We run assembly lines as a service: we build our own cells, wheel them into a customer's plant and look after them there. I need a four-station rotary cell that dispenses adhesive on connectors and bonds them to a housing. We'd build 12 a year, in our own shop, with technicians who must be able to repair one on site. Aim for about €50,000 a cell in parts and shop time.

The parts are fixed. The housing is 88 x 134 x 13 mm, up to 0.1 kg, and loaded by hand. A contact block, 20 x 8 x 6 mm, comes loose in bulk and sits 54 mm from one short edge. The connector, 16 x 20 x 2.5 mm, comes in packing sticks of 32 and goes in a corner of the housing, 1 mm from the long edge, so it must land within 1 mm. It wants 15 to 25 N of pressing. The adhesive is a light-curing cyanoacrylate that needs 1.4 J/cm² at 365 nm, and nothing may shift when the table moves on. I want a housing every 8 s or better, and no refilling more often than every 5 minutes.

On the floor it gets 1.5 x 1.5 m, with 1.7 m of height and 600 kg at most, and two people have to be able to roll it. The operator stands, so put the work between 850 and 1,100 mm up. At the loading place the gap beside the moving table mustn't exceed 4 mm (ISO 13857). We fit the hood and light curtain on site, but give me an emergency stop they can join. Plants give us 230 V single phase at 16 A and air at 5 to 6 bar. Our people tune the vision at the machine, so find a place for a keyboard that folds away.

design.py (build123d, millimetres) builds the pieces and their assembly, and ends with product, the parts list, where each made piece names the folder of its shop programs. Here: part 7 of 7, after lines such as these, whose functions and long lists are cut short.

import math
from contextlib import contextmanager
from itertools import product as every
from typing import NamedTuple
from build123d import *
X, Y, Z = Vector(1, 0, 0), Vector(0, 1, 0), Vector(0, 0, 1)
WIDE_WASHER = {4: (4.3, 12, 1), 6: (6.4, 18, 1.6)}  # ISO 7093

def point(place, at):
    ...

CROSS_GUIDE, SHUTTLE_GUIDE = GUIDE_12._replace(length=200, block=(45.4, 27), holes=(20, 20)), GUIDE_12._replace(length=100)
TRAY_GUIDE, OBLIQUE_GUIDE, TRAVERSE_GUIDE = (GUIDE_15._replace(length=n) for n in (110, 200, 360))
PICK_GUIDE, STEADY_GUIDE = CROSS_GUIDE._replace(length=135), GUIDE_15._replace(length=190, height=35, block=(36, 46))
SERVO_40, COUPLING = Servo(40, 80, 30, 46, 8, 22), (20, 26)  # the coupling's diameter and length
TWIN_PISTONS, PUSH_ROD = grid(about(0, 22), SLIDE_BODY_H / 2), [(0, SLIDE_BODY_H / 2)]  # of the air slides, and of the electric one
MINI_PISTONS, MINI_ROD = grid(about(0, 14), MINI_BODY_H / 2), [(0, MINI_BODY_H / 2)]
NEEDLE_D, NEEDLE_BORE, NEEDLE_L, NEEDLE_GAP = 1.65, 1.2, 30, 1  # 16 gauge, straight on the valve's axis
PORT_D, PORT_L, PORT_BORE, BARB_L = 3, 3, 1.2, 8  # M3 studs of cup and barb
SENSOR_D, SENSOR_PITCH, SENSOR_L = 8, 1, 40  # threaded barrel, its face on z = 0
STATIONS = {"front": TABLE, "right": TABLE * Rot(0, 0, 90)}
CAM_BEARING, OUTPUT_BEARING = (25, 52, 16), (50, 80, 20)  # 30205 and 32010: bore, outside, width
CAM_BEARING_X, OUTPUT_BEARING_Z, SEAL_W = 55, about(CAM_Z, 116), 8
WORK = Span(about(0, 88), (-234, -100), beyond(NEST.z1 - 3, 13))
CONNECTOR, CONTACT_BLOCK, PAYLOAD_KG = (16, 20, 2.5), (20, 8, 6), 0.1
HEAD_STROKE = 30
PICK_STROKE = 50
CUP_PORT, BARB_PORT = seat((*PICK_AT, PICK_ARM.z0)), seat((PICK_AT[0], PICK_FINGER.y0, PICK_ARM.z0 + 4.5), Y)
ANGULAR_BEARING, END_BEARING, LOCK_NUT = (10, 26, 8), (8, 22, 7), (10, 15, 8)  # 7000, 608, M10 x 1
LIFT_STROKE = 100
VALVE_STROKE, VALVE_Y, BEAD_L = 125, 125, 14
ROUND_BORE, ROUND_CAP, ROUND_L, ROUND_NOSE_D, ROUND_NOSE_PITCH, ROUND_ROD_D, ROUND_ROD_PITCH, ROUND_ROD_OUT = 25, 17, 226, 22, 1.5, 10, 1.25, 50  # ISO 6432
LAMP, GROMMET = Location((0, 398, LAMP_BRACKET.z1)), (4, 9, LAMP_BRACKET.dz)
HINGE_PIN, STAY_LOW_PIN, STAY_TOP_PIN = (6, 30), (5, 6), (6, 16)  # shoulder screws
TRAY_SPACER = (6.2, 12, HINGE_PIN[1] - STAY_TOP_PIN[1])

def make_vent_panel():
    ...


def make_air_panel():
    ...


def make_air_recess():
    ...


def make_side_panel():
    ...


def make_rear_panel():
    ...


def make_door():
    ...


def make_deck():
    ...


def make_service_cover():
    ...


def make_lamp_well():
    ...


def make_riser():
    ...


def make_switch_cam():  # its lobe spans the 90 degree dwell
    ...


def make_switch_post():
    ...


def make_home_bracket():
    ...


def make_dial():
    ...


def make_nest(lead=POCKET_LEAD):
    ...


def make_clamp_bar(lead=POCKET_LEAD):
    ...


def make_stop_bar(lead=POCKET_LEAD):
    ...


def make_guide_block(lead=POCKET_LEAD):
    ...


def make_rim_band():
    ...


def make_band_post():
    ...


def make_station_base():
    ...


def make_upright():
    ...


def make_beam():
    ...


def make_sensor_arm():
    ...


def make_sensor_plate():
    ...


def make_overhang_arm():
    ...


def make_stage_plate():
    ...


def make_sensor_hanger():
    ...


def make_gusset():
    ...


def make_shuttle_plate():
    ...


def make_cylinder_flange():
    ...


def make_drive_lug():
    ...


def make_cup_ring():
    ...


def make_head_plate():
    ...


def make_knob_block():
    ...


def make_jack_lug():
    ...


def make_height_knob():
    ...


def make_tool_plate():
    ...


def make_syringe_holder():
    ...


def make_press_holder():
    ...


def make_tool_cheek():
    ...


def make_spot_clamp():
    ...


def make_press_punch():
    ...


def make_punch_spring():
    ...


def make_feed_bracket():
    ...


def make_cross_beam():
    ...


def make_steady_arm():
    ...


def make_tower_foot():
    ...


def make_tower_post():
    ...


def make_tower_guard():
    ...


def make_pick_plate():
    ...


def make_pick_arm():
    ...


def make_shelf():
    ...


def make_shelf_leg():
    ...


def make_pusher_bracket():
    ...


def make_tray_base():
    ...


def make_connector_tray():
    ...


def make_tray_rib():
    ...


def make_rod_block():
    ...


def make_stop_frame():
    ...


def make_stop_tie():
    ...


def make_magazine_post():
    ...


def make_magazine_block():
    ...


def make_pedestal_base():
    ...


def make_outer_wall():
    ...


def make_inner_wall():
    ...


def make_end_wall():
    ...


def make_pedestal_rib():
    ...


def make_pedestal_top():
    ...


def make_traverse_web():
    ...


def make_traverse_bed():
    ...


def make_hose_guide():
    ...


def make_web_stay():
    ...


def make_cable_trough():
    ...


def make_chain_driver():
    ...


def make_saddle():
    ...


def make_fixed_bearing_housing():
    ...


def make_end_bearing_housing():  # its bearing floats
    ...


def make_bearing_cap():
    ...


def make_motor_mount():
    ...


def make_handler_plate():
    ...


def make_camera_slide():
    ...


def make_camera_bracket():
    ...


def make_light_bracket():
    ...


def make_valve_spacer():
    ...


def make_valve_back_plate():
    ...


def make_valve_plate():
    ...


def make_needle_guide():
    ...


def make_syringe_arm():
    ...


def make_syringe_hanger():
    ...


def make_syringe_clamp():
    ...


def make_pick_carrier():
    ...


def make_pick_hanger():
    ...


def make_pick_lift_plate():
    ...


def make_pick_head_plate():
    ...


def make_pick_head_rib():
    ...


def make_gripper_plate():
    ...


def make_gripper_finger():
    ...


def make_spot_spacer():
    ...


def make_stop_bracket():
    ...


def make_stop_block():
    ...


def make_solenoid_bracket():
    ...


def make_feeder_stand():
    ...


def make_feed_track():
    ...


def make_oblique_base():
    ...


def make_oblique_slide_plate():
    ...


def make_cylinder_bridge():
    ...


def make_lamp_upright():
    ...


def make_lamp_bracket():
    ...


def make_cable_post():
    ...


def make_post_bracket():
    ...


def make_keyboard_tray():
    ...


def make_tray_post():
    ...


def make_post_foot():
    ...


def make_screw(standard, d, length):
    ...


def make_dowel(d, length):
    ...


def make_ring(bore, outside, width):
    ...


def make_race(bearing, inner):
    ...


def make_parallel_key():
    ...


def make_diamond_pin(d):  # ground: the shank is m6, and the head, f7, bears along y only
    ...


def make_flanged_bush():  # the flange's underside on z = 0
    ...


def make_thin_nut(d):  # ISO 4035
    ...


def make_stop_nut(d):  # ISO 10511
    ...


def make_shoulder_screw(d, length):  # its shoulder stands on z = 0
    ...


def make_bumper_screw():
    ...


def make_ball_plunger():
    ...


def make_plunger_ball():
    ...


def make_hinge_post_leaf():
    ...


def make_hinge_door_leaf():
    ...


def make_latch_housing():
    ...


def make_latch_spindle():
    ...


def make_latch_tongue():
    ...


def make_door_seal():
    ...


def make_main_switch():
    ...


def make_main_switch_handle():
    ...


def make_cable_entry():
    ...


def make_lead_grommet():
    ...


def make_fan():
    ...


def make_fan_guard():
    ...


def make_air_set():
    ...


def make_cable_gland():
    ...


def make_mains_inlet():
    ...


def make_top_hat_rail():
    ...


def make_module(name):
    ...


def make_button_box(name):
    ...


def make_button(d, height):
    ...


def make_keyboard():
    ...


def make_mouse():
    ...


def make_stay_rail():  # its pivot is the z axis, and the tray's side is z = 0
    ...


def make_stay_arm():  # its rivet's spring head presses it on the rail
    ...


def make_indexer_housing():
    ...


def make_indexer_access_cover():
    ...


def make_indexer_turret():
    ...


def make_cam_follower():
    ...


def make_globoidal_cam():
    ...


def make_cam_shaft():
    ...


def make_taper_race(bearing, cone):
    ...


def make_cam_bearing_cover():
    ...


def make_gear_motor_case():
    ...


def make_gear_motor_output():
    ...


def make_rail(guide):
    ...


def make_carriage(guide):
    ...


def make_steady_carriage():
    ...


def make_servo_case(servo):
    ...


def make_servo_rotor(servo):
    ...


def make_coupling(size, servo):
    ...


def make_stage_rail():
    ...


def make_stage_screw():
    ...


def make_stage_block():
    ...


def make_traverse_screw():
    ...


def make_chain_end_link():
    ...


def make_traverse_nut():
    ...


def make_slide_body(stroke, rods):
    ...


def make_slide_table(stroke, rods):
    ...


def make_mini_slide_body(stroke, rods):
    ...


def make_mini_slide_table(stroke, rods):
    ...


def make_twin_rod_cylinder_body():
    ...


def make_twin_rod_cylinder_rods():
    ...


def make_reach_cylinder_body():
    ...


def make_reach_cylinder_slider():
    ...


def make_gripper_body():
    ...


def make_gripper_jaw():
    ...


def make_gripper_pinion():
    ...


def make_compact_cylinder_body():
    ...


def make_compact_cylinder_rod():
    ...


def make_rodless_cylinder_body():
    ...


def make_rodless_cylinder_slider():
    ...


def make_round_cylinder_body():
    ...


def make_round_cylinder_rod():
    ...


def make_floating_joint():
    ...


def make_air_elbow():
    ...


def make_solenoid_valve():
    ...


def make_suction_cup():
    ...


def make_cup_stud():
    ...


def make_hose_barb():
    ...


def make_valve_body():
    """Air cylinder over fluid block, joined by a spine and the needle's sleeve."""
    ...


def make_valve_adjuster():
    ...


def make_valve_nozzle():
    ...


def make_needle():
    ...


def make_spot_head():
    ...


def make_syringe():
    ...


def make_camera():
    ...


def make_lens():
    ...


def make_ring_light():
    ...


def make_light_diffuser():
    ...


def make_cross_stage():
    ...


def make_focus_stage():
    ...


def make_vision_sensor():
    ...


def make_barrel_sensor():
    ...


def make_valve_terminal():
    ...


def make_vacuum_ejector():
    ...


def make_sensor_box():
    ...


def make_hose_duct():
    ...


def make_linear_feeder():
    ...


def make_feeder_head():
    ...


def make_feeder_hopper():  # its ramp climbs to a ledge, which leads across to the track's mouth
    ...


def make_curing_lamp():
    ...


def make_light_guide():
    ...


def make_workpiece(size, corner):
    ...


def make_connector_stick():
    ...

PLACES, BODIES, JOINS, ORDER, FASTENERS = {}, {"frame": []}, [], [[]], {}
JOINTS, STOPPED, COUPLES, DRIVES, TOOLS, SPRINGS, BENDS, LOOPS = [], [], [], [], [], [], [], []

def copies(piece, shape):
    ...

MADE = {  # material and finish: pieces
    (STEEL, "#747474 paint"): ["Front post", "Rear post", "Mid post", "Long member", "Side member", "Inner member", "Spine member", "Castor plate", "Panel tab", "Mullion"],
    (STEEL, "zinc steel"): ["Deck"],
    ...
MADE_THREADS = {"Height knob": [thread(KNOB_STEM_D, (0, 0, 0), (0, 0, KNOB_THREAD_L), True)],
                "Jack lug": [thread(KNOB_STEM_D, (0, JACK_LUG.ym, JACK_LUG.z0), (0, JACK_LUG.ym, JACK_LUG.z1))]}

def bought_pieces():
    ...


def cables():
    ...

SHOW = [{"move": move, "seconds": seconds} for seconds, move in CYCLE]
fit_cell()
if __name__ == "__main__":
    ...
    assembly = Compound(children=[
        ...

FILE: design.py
        *copies("Top-hat rail", make_top_hat_rail()),  # Top-hat rail
        *copies("Main breaker", make_module("Main breaker")),  # Main breaker
        *copies("Contactor", make_module("Contactor")),  # Contactor
        *copies("Safety relay", make_module("Safety relay")),  # Safety relay
        *copies("Power supply", make_module("Power supply")),  # Power supply
        *copies("Controller", make_module("Controller")),  # Controller
        *copies("Terminal row", make_module("Terminal row")),  # Terminal row
        *copies("Inverter", make_module("Inverter")),  # Inverter
        *copies("Servo drive", make_module("Servo drive")),  # Servo drive
        *copies("Stepper drive", make_module("Stepper drive")),  # Stepper drive
        *copies("Lamp driver", make_module("Lamp driver")),  # Lamp driver
        *copies("Vision computer", make_module("Vision computer")),  # Vision computer
        *copies("Deck", make_deck()),  # Deck
        *copies("Service cover", make_service_cover()),  # Service cover
        *copies("Lamp well", make_lamp_well()),  # Lamp well
        *copies("Cable entry", make_cable_entry()),  # Cable entry
        *copies("Lead grommet", make_lead_grommet()),  # Lead grommet
        *copies("Dowel 8x20", make_dowel(8, 20)),  # Dowel 8x20
        *copies("Switch post", make_switch_post()),  # Switch post
        *copies("Cable post", make_cable_post()),  # Cable post
        *copies("Post bracket", make_post_bracket()),  # Post bracket
        *copies("Oblique valve", make_solenoid_valve()),  # Oblique valve
        *copies("Solenoid valve", make_solenoid_valve()),  # Solenoid valve
        *copies("Air elbow", make_air_elbow()),  # Air elbow
        *copies("Feeder stand", make_feeder_stand()),  # Feeder stand
        *copies("Band post", make_band_post()),  # Band post
        *copies("Post foot", make_post_foot()),  # Post foot
        *copies("Tray post", make_tray_post()),  # Tray post
        *copies("Wide washer M4", make_ring(*WIDE_WASHER[4])),  # Wide washer M4
        *copies("Wide washer M6", make_ring(*WIDE_WASHER[6])),  # Wide washer M6
        *copies("Emergency stop box", make_button_box("Emergency stop")),  # Emergency stop box
        *copies("Emergency stop button", make_button(40, 24)),  # Emergency stop button
        *copies("Start box", make_button_box("Start")),  # Start box
        *copies("Start button", make_button(26, 10)),  # Start button
        *copies("Riser", make_riser()),  # Riser
        *copies("Globoidal cam", make_globoidal_cam()),  # Globoidal cam
        *copies("Cam follower", make_cam_follower()),  # Cam follower
        *copies("Indexer turret", make_indexer_turret()),  # Indexer turret
        *copies("Indexer housing", make_indexer_housing()),  # Indexer housing
        *copies("Indexer access cover", make_indexer_access_cover()),  # Indexer access cover
        *copies("Cam shaft", make_cam_shaft()),  # Cam shaft
        *copies("Output seal", make_ring(OUTPUT_BEARING[0], OUTPUT_BEARING[1], SEAL_W)),  # Output seal
        *copies("Output bearing cup", make_taper_race(OUTPUT_BEARING, cone=False)),  # Output bearing cup
        *copies("Output bearing cone", make_taper_race(OUTPUT_BEARING, cone=True)),  # Output bearing cone
        *copies("Cam bearing cup", make_taper_race(CAM_BEARING, cone=False)),  # Cam bearing cup
        *copies("Cam bearing cone", make_taper_race(CAM_BEARING, cone=True)),  # Cam bearing cone
        *copies("Cam bearing cover", make_cam_bearing_cover()),  # Cam bearing cover
        *copies("Cam shaft seal", make_ring(CAM_BEARING[0], 42, SEAL_W)),  # Cam shaft seal
        *copies("Cam lock nut", make_ring(30, 45, 8)),  # Cam lock nut
        *copies("Parallel key", make_parallel_key()),  # Parallel key
        *copies("Gear motor case", make_gear_motor_case()),  # Gear motor case
        *copies("Gear motor output", make_gear_motor_output()),  # Gear motor output
        *copies("Switch cam", make_switch_cam()),  # Switch cam
        *copies("Proximity switch", make_barrel_sensor()),  # Proximity switch
        *copies("Switch nut", make_thin_nut(SENSOR_D)),  # Switch nut
        *copies("Home bracket", make_home_bracket()),  # Home bracket
        *copies("Diamond pin 6", make_diamond_pin(6)),  # Diamond pin 6
        *copies("Diamond pin 8", make_diamond_pin(8)),  # Diamond pin 8
        *copies("Oblique base", make_oblique_base()),  # Oblique base
        *copies("Oblique rail", make_rail(OBLIQUE_GUIDE)),  # Oblique rail
        *copies("Oblique carriage", make_carriage(OBLIQUE_GUIDE)),  # Oblique carriage
        *copies("Oblique slide plate", make_oblique_slide_plate()),  # Oblique slide plate
        *copies("Lamp upright", make_lamp_upright()),  # Lamp upright
        *copies("Floating joint", make_floating_joint()),  # Floating joint
        *copies("Cylinder bridge", make_cylinder_bridge()),  # Cylinder bridge
        *copies("Round cylinder body", make_round_cylinder_body()),  # Round cylinder body
        *copies("Round cylinder rod", make_round_cylinder_rod()),  # Round cylinder rod
        *copies("Rod nut", make_thin_nut(ROUND_ROD_D)),  # Rod nut
        *copies("Lamp bracket", make_lamp_bracket()),  # Lamp bracket
        *copies("Lamp grommet", make_ring(*GROMMET)),  # Lamp grommet
        *copies("Curing lamp", make_curing_lamp()),  # Curing lamp
        *copies("Light guide", make_light_guide()),  # Light guide
        *copies("Dial", make_dial()),  # Dial
        *copies("Dowel 6x16", make_dowel(6, 16)),  # Dowel 6x16
        *copies("Nest", make_nest()),  # Nest
        *copies("Clamp bar", make_clamp_bar()),  # Clamp bar
        *copies("Stop bar", make_stop_bar()),  # Stop bar
        *copies("Guide block", make_guide_block()),  # Guide block
        *copies("Ball plunger", make_ball_plunger()),  # Ball plunger
        *copies("Plunger ball", make_plunger_ball()),  # Plunger ball
        *copies("Rim band", make_rim_band()),  # Rim band
        *copies("Housing", make_workpiece((WORK.dx, WORK.dy, WORK.dz), 6)),  # Housing
        *copies("Contact block", make_workpiece(CONTACT_BLOCK, 2.5)),  # Contact block
        *copies("Connector", make_workpiece(CONNECTOR, 3)),  # Connector
        *copies("Stacked connector", make_workpiece(CONNECTOR, 3)),  # Stacked connector
        *copies("Connector stick", make_connector_stick()),  # Connector stick
        *copies("Linear feeder", make_linear_feeder()),  # Linear feeder
        *copies("Feeder head", make_feeder_head()),  # Feeder head
        *copies("Feeder hopper", make_feeder_hopper()),  # Feeder hopper
        *copies("Feed track", make_feed_track()),  # Feed track
        *copies("Pedestal base", make_pedestal_base()),  # Pedestal base
        *copies("Outer wall", make_outer_wall()),  # Outer wall
        *copies("Pedestal rib", make_pedestal_rib()),  # Pedestal rib
        *copies("Inner wall", make_inner_wall()),  # Inner wall
        *copies("End wall", make_end_wall()),  # End wall
        *copies("Pedestal top", make_pedestal_top()),  # Pedestal top
        *copies("Traverse web", make_traverse_web()),  # Traverse web
        *copies("Web stay", make_web_stay()),  # Web stay
        *copies("Traverse bed", make_traverse_bed()),  # Traverse bed
        *copies("Valve terminal", make_valve_terminal()),  # Valve terminal
        *copies("Sensor box", make_sensor_box()),  # Sensor box
        *copies("Pick rail", make_rail(PICK_GUIDE)),  # Pick rail
        *copies("Pick carriage", make_carriage(PICK_GUIDE)),  # Pick carriage
        *copies("Twin-rod cylinder body", make_twin_rod_cylinder_body()),  # Twin-rod cylinder body
        *copies("Twin-rod cylinder rods", make_twin_rod_cylinder_rods()),  # Twin-rod cylinder rods
        *copies("Stop bracket", make_stop_bracket()),  # Stop bracket
        *copies("Stop block", make_stop_block()),  # Stop block
        *copies("Bumper screw", make_bumper_screw()),  # Bumper screw
        *copies("Bumper nut", make_thin_nut(SENSOR_D)),  # Bumper nut
        *copies("Solenoid bracket", make_solenoid_bracket()),  # Solenoid bracket
        *copies("Pick carrier", make_pick_carrier()),  # Pick carrier
        *copies("Pick hanger", make_pick_hanger()),  # Pick hanger
        *copies("Gripper slide body", make_mini_slide_body(PICK_STROKE, MINI_ROD)),  # Gripper slide body
        *copies("Gripper slide table", make_mini_slide_table(PICK_STROKE, MINI_ROD)),  # Gripper slide table
        *copies("Pick lift plate", make_pick_lift_plate()),  # Pick lift plate
        *copies("Reach cylinder body", make_reach_cylinder_body()),  # Reach cylinder body
        *copies("Reach cylinder slider", make_reach_cylinder_slider()),  # Reach cylinder slider
        *copies("Spot spacer", make_spot_spacer()),  # Spot spacer
        *copies("Gripper plate", make_gripper_plate()),  # Gripper plate
        *copies("Gripper body", make_gripper_body()),  # Gripper body
        *copies("Gripper jaw", make_gripper_jaw()),  # Gripper jaw
        *copies("Gripper pinion", make_gripper_pinion()),  # Gripper pinion
        *copies("Gripper finger", make_gripper_finger()),  # Gripper finger
        *copies("Traverse rail", make_rail(TRAVERSE_GUIDE)),  # Traverse rail
        *copies("Traverse carriage", make_carriage(TRAVERSE_GUIDE)),  # Traverse carriage
        *copies("Saddle", make_saddle()),  # Saddle
        *copies("Traverse ball screw", make_traverse_screw()),  # Traverse ball screw
        *copies("Traverse ball nut", make_traverse_nut()),  # Traverse ball nut
        *copies("Fixed bearing housing", make_fixed_bearing_housing()),  # Fixed bearing housing
        *copies("Angular bearing outer ring", make_race(ANGULAR_BEARING, inner=False)),  # Angular bearing outer ring
        *copies("Angular bearing inner ring", make_race(ANGULAR_BEARING, inner=True)),  # Angular bearing inner ring
        *copies("Bearing lock nut", make_ring(*LOCK_NUT)),  # Bearing lock nut
        *copies("Bearing cap", make_bearing_cap()),  # Bearing cap
        *copies("End bearing outer ring", make_race(END_BEARING, inner=False)),  # End bearing outer ring
        *copies("End bearing inner ring", make_race(END_BEARING, inner=True)),  # End bearing inner ring
        *copies("End bearing housing", make_end_bearing_housing()),  # End bearing housing
        *copies("Motor mount", make_motor_mount()),  # Motor mount
        *copies("Servo coupling", make_coupling(COUPLING, SERVO_40)),  # Servo coupling
        *copies("Servo case", make_servo_case(SERVO_40)),  # Servo case
        *copies("Servo rotor", make_servo_rotor(SERVO_40)),  # Servo rotor
        *copies("Cable trough", make_cable_trough()),  # Cable trough
        *copies("Chain driver", make_chain_driver()),  # Chain driver
        *copies("Chain end link", make_chain_end_link()),  # Chain end link

        *copies("Hose guide", make_hose_guide()),  # Hose guide
        *copies("Head plate", make_head_plate()),  # Head plate
        *copies("Lift slide body", make_slide_body(LIFT_STROKE, TWIN_PISTONS)),  # Lift slide body
        *copies("Lift slide table", make_slide_table(LIFT_STROKE, TWIN_PISTONS)),  # Lift slide table
        *copies("Knob block", make_knob_block()),  # Knob block
        *copies("Jack lug", make_jack_lug()),  # Jack lug
        *copies("Height knob", make_height_knob()),  # Height knob
        *copies("Handler plate", make_handler_plate()),  # Handler plate
        *copies("Pick head plate", make_pick_head_plate()),  # Pick head plate
        *copies("Pick head rib", make_pick_head_rib()),  # Pick head rib
        *copies("Camera slide", make_camera_slide()),  # Camera slide
        *copies("Camera bracket", make_camera_bracket()),  # Camera bracket
        *copies("Lens", make_lens()),  # Lens
        *copies("Camera", make_camera()),  # Camera
        *copies("Ring light", make_ring_light()),  # Ring light
        *copies("Light diffuser", make_light_diffuser()),  # Light diffuser
        *copies("Light bracket", make_light_bracket()),  # Light bracket
        *copies("Valve spacer", make_valve_spacer()),  # Valve spacer
        *copies("Valve back plate", make_valve_back_plate()),  # Valve back plate
        *copies("Valve slide body", make_mini_slide_body(VALVE_STROKE, MINI_PISTONS)),  # Valve slide body
        *copies("Valve slide table", make_mini_slide_table(VALVE_STROKE, MINI_PISTONS)),  # Valve slide table
        *copies("Valve plate", make_valve_plate()),  # Valve plate
        *copies("Dispensing valve body", make_valve_body()),  # Dispensing valve body
        *copies("Dispensing valve adjuster", make_valve_adjuster()),  # Dispensing valve adjuster
        *copies("Dispensing valve nozzle", make_valve_nozzle()),  # Dispensing valve nozzle
        *copies("Needle guide", make_needle_guide()),  # Needle guide
        *copies("Syringe arm", make_syringe_arm()),  # Syringe arm
        *copies("Syringe hanger", make_syringe_hanger()),  # Syringe hanger
        *copies("Syringe clamp", make_syringe_clamp()),  # Syringe clamp
        *copies("Syringe", make_syringe()),  # Syringe
        *copies("Station base", make_station_base()),  # Station base
        *copies("Steady rail", make_rail(STEADY_GUIDE)),  # Steady rail
        *copies("Steady carriage", make_steady_carriage()),  # Steady carriage
        *copies("Steady arm", make_steady_arm()),  # Steady arm
        *copies("Hose duct", make_hose_duct()),  # Hose duct
        *copies("Feed stage rail", make_stage_rail()),  # Feed stage rail
        *copies("Feed stage screw", make_stage_screw()),  # Feed stage screw
        *copies("Feed stage block", make_stage_block()),  # Feed stage block
        *copies("Feed bracket", make_feed_bracket()),  # Feed bracket
        *copies("Cross beam", make_cross_beam()),  # Cross beam
        *copies("Cross rail", make_rail(CROSS_GUIDE)),  # Cross rail
        *copies("Cross carriage", make_carriage(CROSS_GUIDE)),  # Cross carriage
        *copies("Rodless cylinder body", make_rodless_cylinder_body()),  # Rodless cylinder body
        *copies("Rodless cylinder slider", make_rodless_cylinder_slider()),  # Rodless cylinder slider
        *copies("Tower foot", make_tower_foot()),  # Tower foot
        *copies("Tower post", make_tower_post()),  # Tower post
        *copies("Pick slide body", make_slide_body(PICK_STROKE, PUSH_ROD)),  # Pick slide body
        *copies("Pick slide table", make_slide_table(PICK_STROKE, PUSH_ROD)),  # Pick slide table
        *copies("Pick plate", make_pick_plate()),  # Pick plate
        *copies("Pick arm", make_pick_arm()),  # Pick arm
        *copies("Suction cup", make_suction_cup()),  # Suction cup
        *copies("Cup stud", make_cup_stud()),  # Cup stud
        *copies("Hose barb", make_hose_barb()),  # Hose barb
        *copies("Tower guard", make_tower_guard()),  # Tower guard
        *copies("Shelf leg", make_shelf_leg()),  # Shelf leg
        *copies("Shelf", make_shelf()),  # Shelf
        *copies("Pusher bracket", make_pusher_bracket()),  # Pusher bracket
        *copies("Compact cylinder body", make_compact_cylinder_body()),  # Compact cylinder body
        *copies("Compact cylinder rod", make_compact_cylinder_rod()),  # Compact cylinder rod
        *copies("Tray rail", make_rail(TRAY_GUIDE)),  # Tray rail
        *copies("Tray carriage", make_carriage(TRAY_GUIDE)),  # Tray carriage
        *copies("Tray base", make_tray_base()),  # Tray base
        *copies("Rod block", make_rod_block()),  # Rod block
        *copies("Tray rib", make_tray_rib()),  # Tray rib
        *copies("Stop frame", make_stop_frame()),  # Stop frame
        *copies("Stop tie", make_stop_tie()),  # Stop tie
        *copies("Connector tray", make_connector_tray()),  # Connector tray
        *copies("Magazine post", make_magazine_post()),  # Magazine post
        *copies("Magazine block", make_magazine_block()),  # Magazine block
        *copies("Upright", make_upright()),  # Upright
        *copies("Beam", make_beam()),  # Beam
        *copies("Sensor arm", make_sensor_arm()),  # Sensor arm
        *copies("Sensor plate", make_sensor_plate()),  # Sensor plate
        *copies("Focus stage", make_focus_stage()),  # Focus stage
        *copies("Stop stage", make_focus_stage()),  # Stop stage
        *copies("Vision sensor", make_vision_sensor()),  # Vision sensor
        *copies("Stage plate", make_stage_plate()),  # Stage plate
        *copies("Cross stage", make_cross_stage()),  # Cross stage
        *copies("Sensor hanger", make_sensor_hanger()),  # Sensor hanger
        *copies("Bead sensor", make_vision_sensor()),  # Bead sensor
        *copies("Overhang arm", make_overhang_arm()),  # Overhang arm
        *copies("Cylinder flange", make_cylinder_flange()),  # Cylinder flange
        *copies("Cup ring", make_cup_ring()),  # Cup ring
        *copies("Shuttle plate", make_shuttle_plate()),  # Shuttle plate
        *copies("Gusset", make_gusset()),  # Gusset
        *copies("Shuttle rail", make_rail(SHUTTLE_GUIDE)),  # Shuttle rail
        *copies("Shuttle carriage", make_carriage(SHUTTLE_GUIDE)),  # Shuttle carriage
        *copies("Head slide body", make_slide_body(HEAD_STROKE, TWIN_PISTONS)),  # Head slide body
        *copies("Head slide table", make_slide_table(HEAD_STROKE, TWIN_PISTONS)),  # Head slide table
        *copies("Drive lug", make_drive_lug()),  # Drive lug
        *copies("Tool plate", make_tool_plate()),  # Tool plate
        *copies("Needle", make_needle()),  # Needle
        *copies("Syringe holder", make_syringe_holder()),  # Syringe holder
        *copies("Press holder", make_press_holder()),  # Press holder
        *copies("Press punch", make_press_punch()),  # Press punch
        *copies("Punch bush", make_flanged_bush()),  # Punch bush
        *copies("Punch spring", make_punch_spring()),  # Punch spring
        *copies("Tool cheek", make_tool_cheek()),  # Tool cheek
        *copies("Spot clamp", make_spot_clamp()),  # Spot clamp
        *copies("Spot head", make_spot_head()),  # Spot head
        *copies("Vacuum ejector", make_vacuum_ejector()),  # Vacuum ejector
        *copies("Keyboard tray", make_keyboard_tray()),  # Keyboard tray
        *copies("Stop nut M4", make_stop_nut(4)),  # Stop nut M4
        *copies("Stop nut M5", make_stop_nut(5)),  # Stop nut M5
        *copies("Shoulder screw 6x30", make_shoulder_screw(*HINGE_PIN)),  # Shoulder screw 6x30
        *copies("Shoulder screw 6x16", make_shoulder_screw(*STAY_TOP_PIN)),  # Shoulder screw 6x16
        *copies("Shoulder screw 5x6", make_shoulder_screw(*STAY_LOW_PIN)),  # Shoulder screw 5x6
        *copies("Stay rail", make_stay_rail()),  # Stay rail
        *copies("Stay arm", make_stay_arm()),  # Stay arm
        *copies("Tray spacer", make_ring(*TRAY_SPACER)),  # Tray spacer
        *copies("Keyboard", make_keyboard()),  # Keyboard
        *copies("Mouse", make_mouse()),  # Mouse
        *copies("Door", make_door()),  # Door
        *copies("Hinge door leaf", make_hinge_door_leaf()),  # Hinge door leaf
        *copies("Hinge post leaf", make_hinge_post_leaf()),  # Hinge post leaf
        *copies("Latch housing", make_latch_housing()),  # Latch housing
        *copies("Latch spindle", make_latch_spindle()),  # Latch spindle
        *copies("Latch tongue", make_latch_tongue()),  # Latch tongue
        *copies("Door seal", make_door_seal()),  # Door seal
        *copies("Vent panel", make_vent_panel()),  # Vent panel
        *copies("Fan", make_fan()),  # Fan
        *copies("Fan guard", make_fan_guard()),  # Fan guard
        *copies("Air panel", make_air_panel()),  # Air panel
        *copies("Air recess", make_air_recess()),  # Air recess
        *copies("Air set", make_air_set()),  # Air set
        *copies("Cable gland", make_cable_gland()),  # Cable gland
        *copies("Gland nut", make_ring(20, 27, 5)),  # Gland nut
        *copies("Mains inlet", make_mains_inlet()),  # Mains inlet
        *copies("Side panel", make_side_panel()),  # Side panel
        *copies("Main switch", make_main_switch()),  # Main switch
        *copies("Main switch handle", make_main_switch_handle()),  # Main switch handle
        *copies("Rear panel", make_rear_panel()),  # Rear panel
        *copies("Countersunk screw M10x30", make_screw("ISO10642", 10, 30)),  # Countersunk screw M10x30
        *copies("Set screw M5x10", make_screw("ISO4026", 5, 10)),  # Set screw M5x10
        *copies("Cap screw M3x8", make_screw("ISO4762", 3, 8)),  # Cap screw M3x8
        *copies("Cap screw M3x10", make_screw("ISO4762", 3, 10)),  # Cap screw M3x10
        *copies("Cap screw M3x12", make_screw("ISO4762", 3, 12)),  # Cap screw M3x12
        *copies("Cap screw M3x16", make_screw("ISO4762", 3, 16)),  # Cap screw M3x16
        *copies("Cap screw M3x20", make_screw("ISO4762", 3, 20)),  # Cap screw M3x20
        *copies("Cap screw M3x25", make_screw("ISO4762", 3, 25)),  # Cap screw M3x25
        *copies("Cap screw M3x30", make_screw("ISO4762", 3, 30)),  # Cap screw M3x30
        *copies("Cap screw M4x8", make_screw("ISO4762", 4, 8)),  # Cap screw M4x8
        *copies("Cap screw M4x10", make_screw("ISO4762", 4, 10)),  # Cap screw M4x10
        *copies("Cap screw M4x12", make_screw("ISO4762", 4, 12)),  # Cap screw M4x12
        *copies("Cap screw M4x16", make_screw("ISO4762", 4, 16)),  # Cap screw M4x16
        *copies("Cap screw M4x20", make_screw("ISO4762", 4, 20)),  # Cap screw M4x20
        *copies("Cap screw M4x25", make_screw("ISO4762", 4, 25)),  # Cap screw M4x25
        *copies("Cap screw M4x30", make_screw("ISO4762", 4, 30)),  # Cap screw M4x30
        *copies("Cap screw M4x40", make_screw("ISO4762", 4, 40)),  # Cap screw M4x40
        *copies("Cap screw M5x12", make_screw("ISO4762", 5, 12)),  # Cap screw M5x12
        *copies("Cap screw M5x16", make_screw("ISO4762", 5, 16)),  # Cap screw M5x16
        *copies("Cap screw M5x20", make_screw("ISO4762", 5, 20)),  # Cap screw M5x20
        *copies("Cap screw M5x25", make_screw("ISO4762", 5, 25)),  # Cap screw M5x25
        *copies("Cap screw M5x30", make_screw("ISO4762", 5, 30)),  # Cap screw M5x30
        *copies("Cap screw M5x35", make_screw("ISO4762", 5, 35)),  # Cap screw M5x35
        *copies("Cap screw M6x10", make_screw("ISO4762", 6, 10)),  # Cap screw M6x10
        *copies("Cap screw M6x16", make_screw("ISO4762", 6, 16)),  # Cap screw M6x16
        *copies("Cap screw M6x20", make_screw("ISO4762", 6, 20)),  # Cap screw M6x20
        *copies("Cap screw M6x25", make_screw("ISO4762", 6, 25)),  # Cap screw M6x25
        *copies("Cap screw M8x16", make_screw("ISO4762", 8, 16)),  # Cap screw M8x16
        *copies("Cap screw M8x20", make_screw("ISO4762", 8, 20)),  # Cap screw M8x20
        *copies("Cap screw M8x35", make_screw("ISO4762", 8, 35)),  # Cap screw M8x35
        *copies("Cap screw M10x30", make_screw("ISO4762", 10, 30)),  # Cap screw M10x30
        *copies("Cap screw M10x35", make_screw("ISO4762", 10, 35)),  # Cap screw M10x35
        *copies("Button screw M4x6", make_screw("ISO7380", 4, 6)),  # Button screw M4x6
        *copies("Button screw M4x8", make_screw("ISO7380", 4, 8)),  # Button screw M4x8
        *copies("Button screw M4x10", make_screw("ISO7380", 4, 10)),  # Button screw M4x10
        *copies("Button screw M4x12", make_screw("ISO7380", 4, 12)),  # Button screw M4x12
        *copies("Button screw M4x16", make_screw("ISO7380", 4, 16)),  # Button screw M4x16
        *copies("Button screw M5x6", make_screw("ISO7380", 5, 6)),  # Button screw M5x6
        *copies("Button screw M5x8", make_screw("ISO7380", 5, 8)),  # Button screw M5x8
        *copies("Button screw M5x10", make_screw("ISO7380", 5, 10)),  # Button screw M5x10
        *copies("Button screw M5x12", make_screw("ISO7380", 5, 12)),  # Button screw M5x12
    ])

    product = {
        "name": "Rotary table assembly cell for dispensing and bonding connectors",
        "yearly": 12,
        "pieces": {**{name: {"folder": name.lower().replace(" ", "_"), "material": material, "finish": finish, "threads": MADE_THREADS.get(name, [])}
                      for (material, finish), names in MADE.items() for name in names},
                   **bought_pieces()},
        "bodies": BODIES,
        "joins": JOINS,
        "joints": JOINTS,
        "stops": STOPPED,
        "loops": LOOPS,
        "couples": COUPLES,
        "springs": SPRINGS,
        "bends": BENDS,
        "drives": DRIVES,
        "tools": TOOLS,
        # 230 V 16 A: mains inlet, main switch, main breaker, then the power supply and, through both contactors in series, the inverter (dial motor
        #   1.4 A and its brake) and three servo drives (6 A peak; a motor cable with its earth core and an encoder cable each, to both feeds and the traverse).
        # Earth: mains inlet, terminal row, then a stud each on the frame, the electrical plate and the air panel.
        # 24 V 20 A: power supply, terminal row, then safety relay, controller, two fans and vision computer (camera, keyboard); through the third
        #   pole of both contactors, the stepper drive (the three pick lifts, 2 A each, with their encoders and brakes) and the lamp driver
        #   (three spot heads, curing lamp, ring light).
        # Controller: dwell switch, home switch, start button, feeder, ejectors, oblique valve, the sensor box (limit switches, the pick unit's reed switches,
        #   gripper valve), and a bus to each of four valve terminals; on the stations, the input slice takes the vision sensors and the vacuum valve.
        # Air: 5 to 6 bar to the valves; each cylinder has a valve of its own, and each syringe 3 bar from the regulator slice.
        # Stop: the emergency button opens both channels of the safety relay; each drops one contactor, whose mirror contact must close before
        #   a restart. Drives and lamps go dead, the brakes close and the air is dumped.
        # The cell may run only under a hood with a light curtain, wired to the same relay; both are left out
        "cables": cables(),
        "order": ORDER[0],  # thread locker on the screws of all that moves, of the gear motor and of the feeder, and on the plungers; sealant on needles, cups and barbs
        "show": SHOW,
        "spec": {
            "grams": 450000,
            "volts": 230,
            "watts": 2000,
            "flows": [*[{"of": "adhesive", "bar": 3, "in": place.position, "out": point(place, Z * (1 - NEEDLE_L)), "bore": 1} for place in PLACES["Needle"]],
                      *[{"of": "air", "bar": 0.6, "in": (s * CUP_PORT).position, "out": point(s * BARB_PORT, Z * (1 - BARB_L)), "bore": 1} for s in STATIONS.values()]],
        },
    }
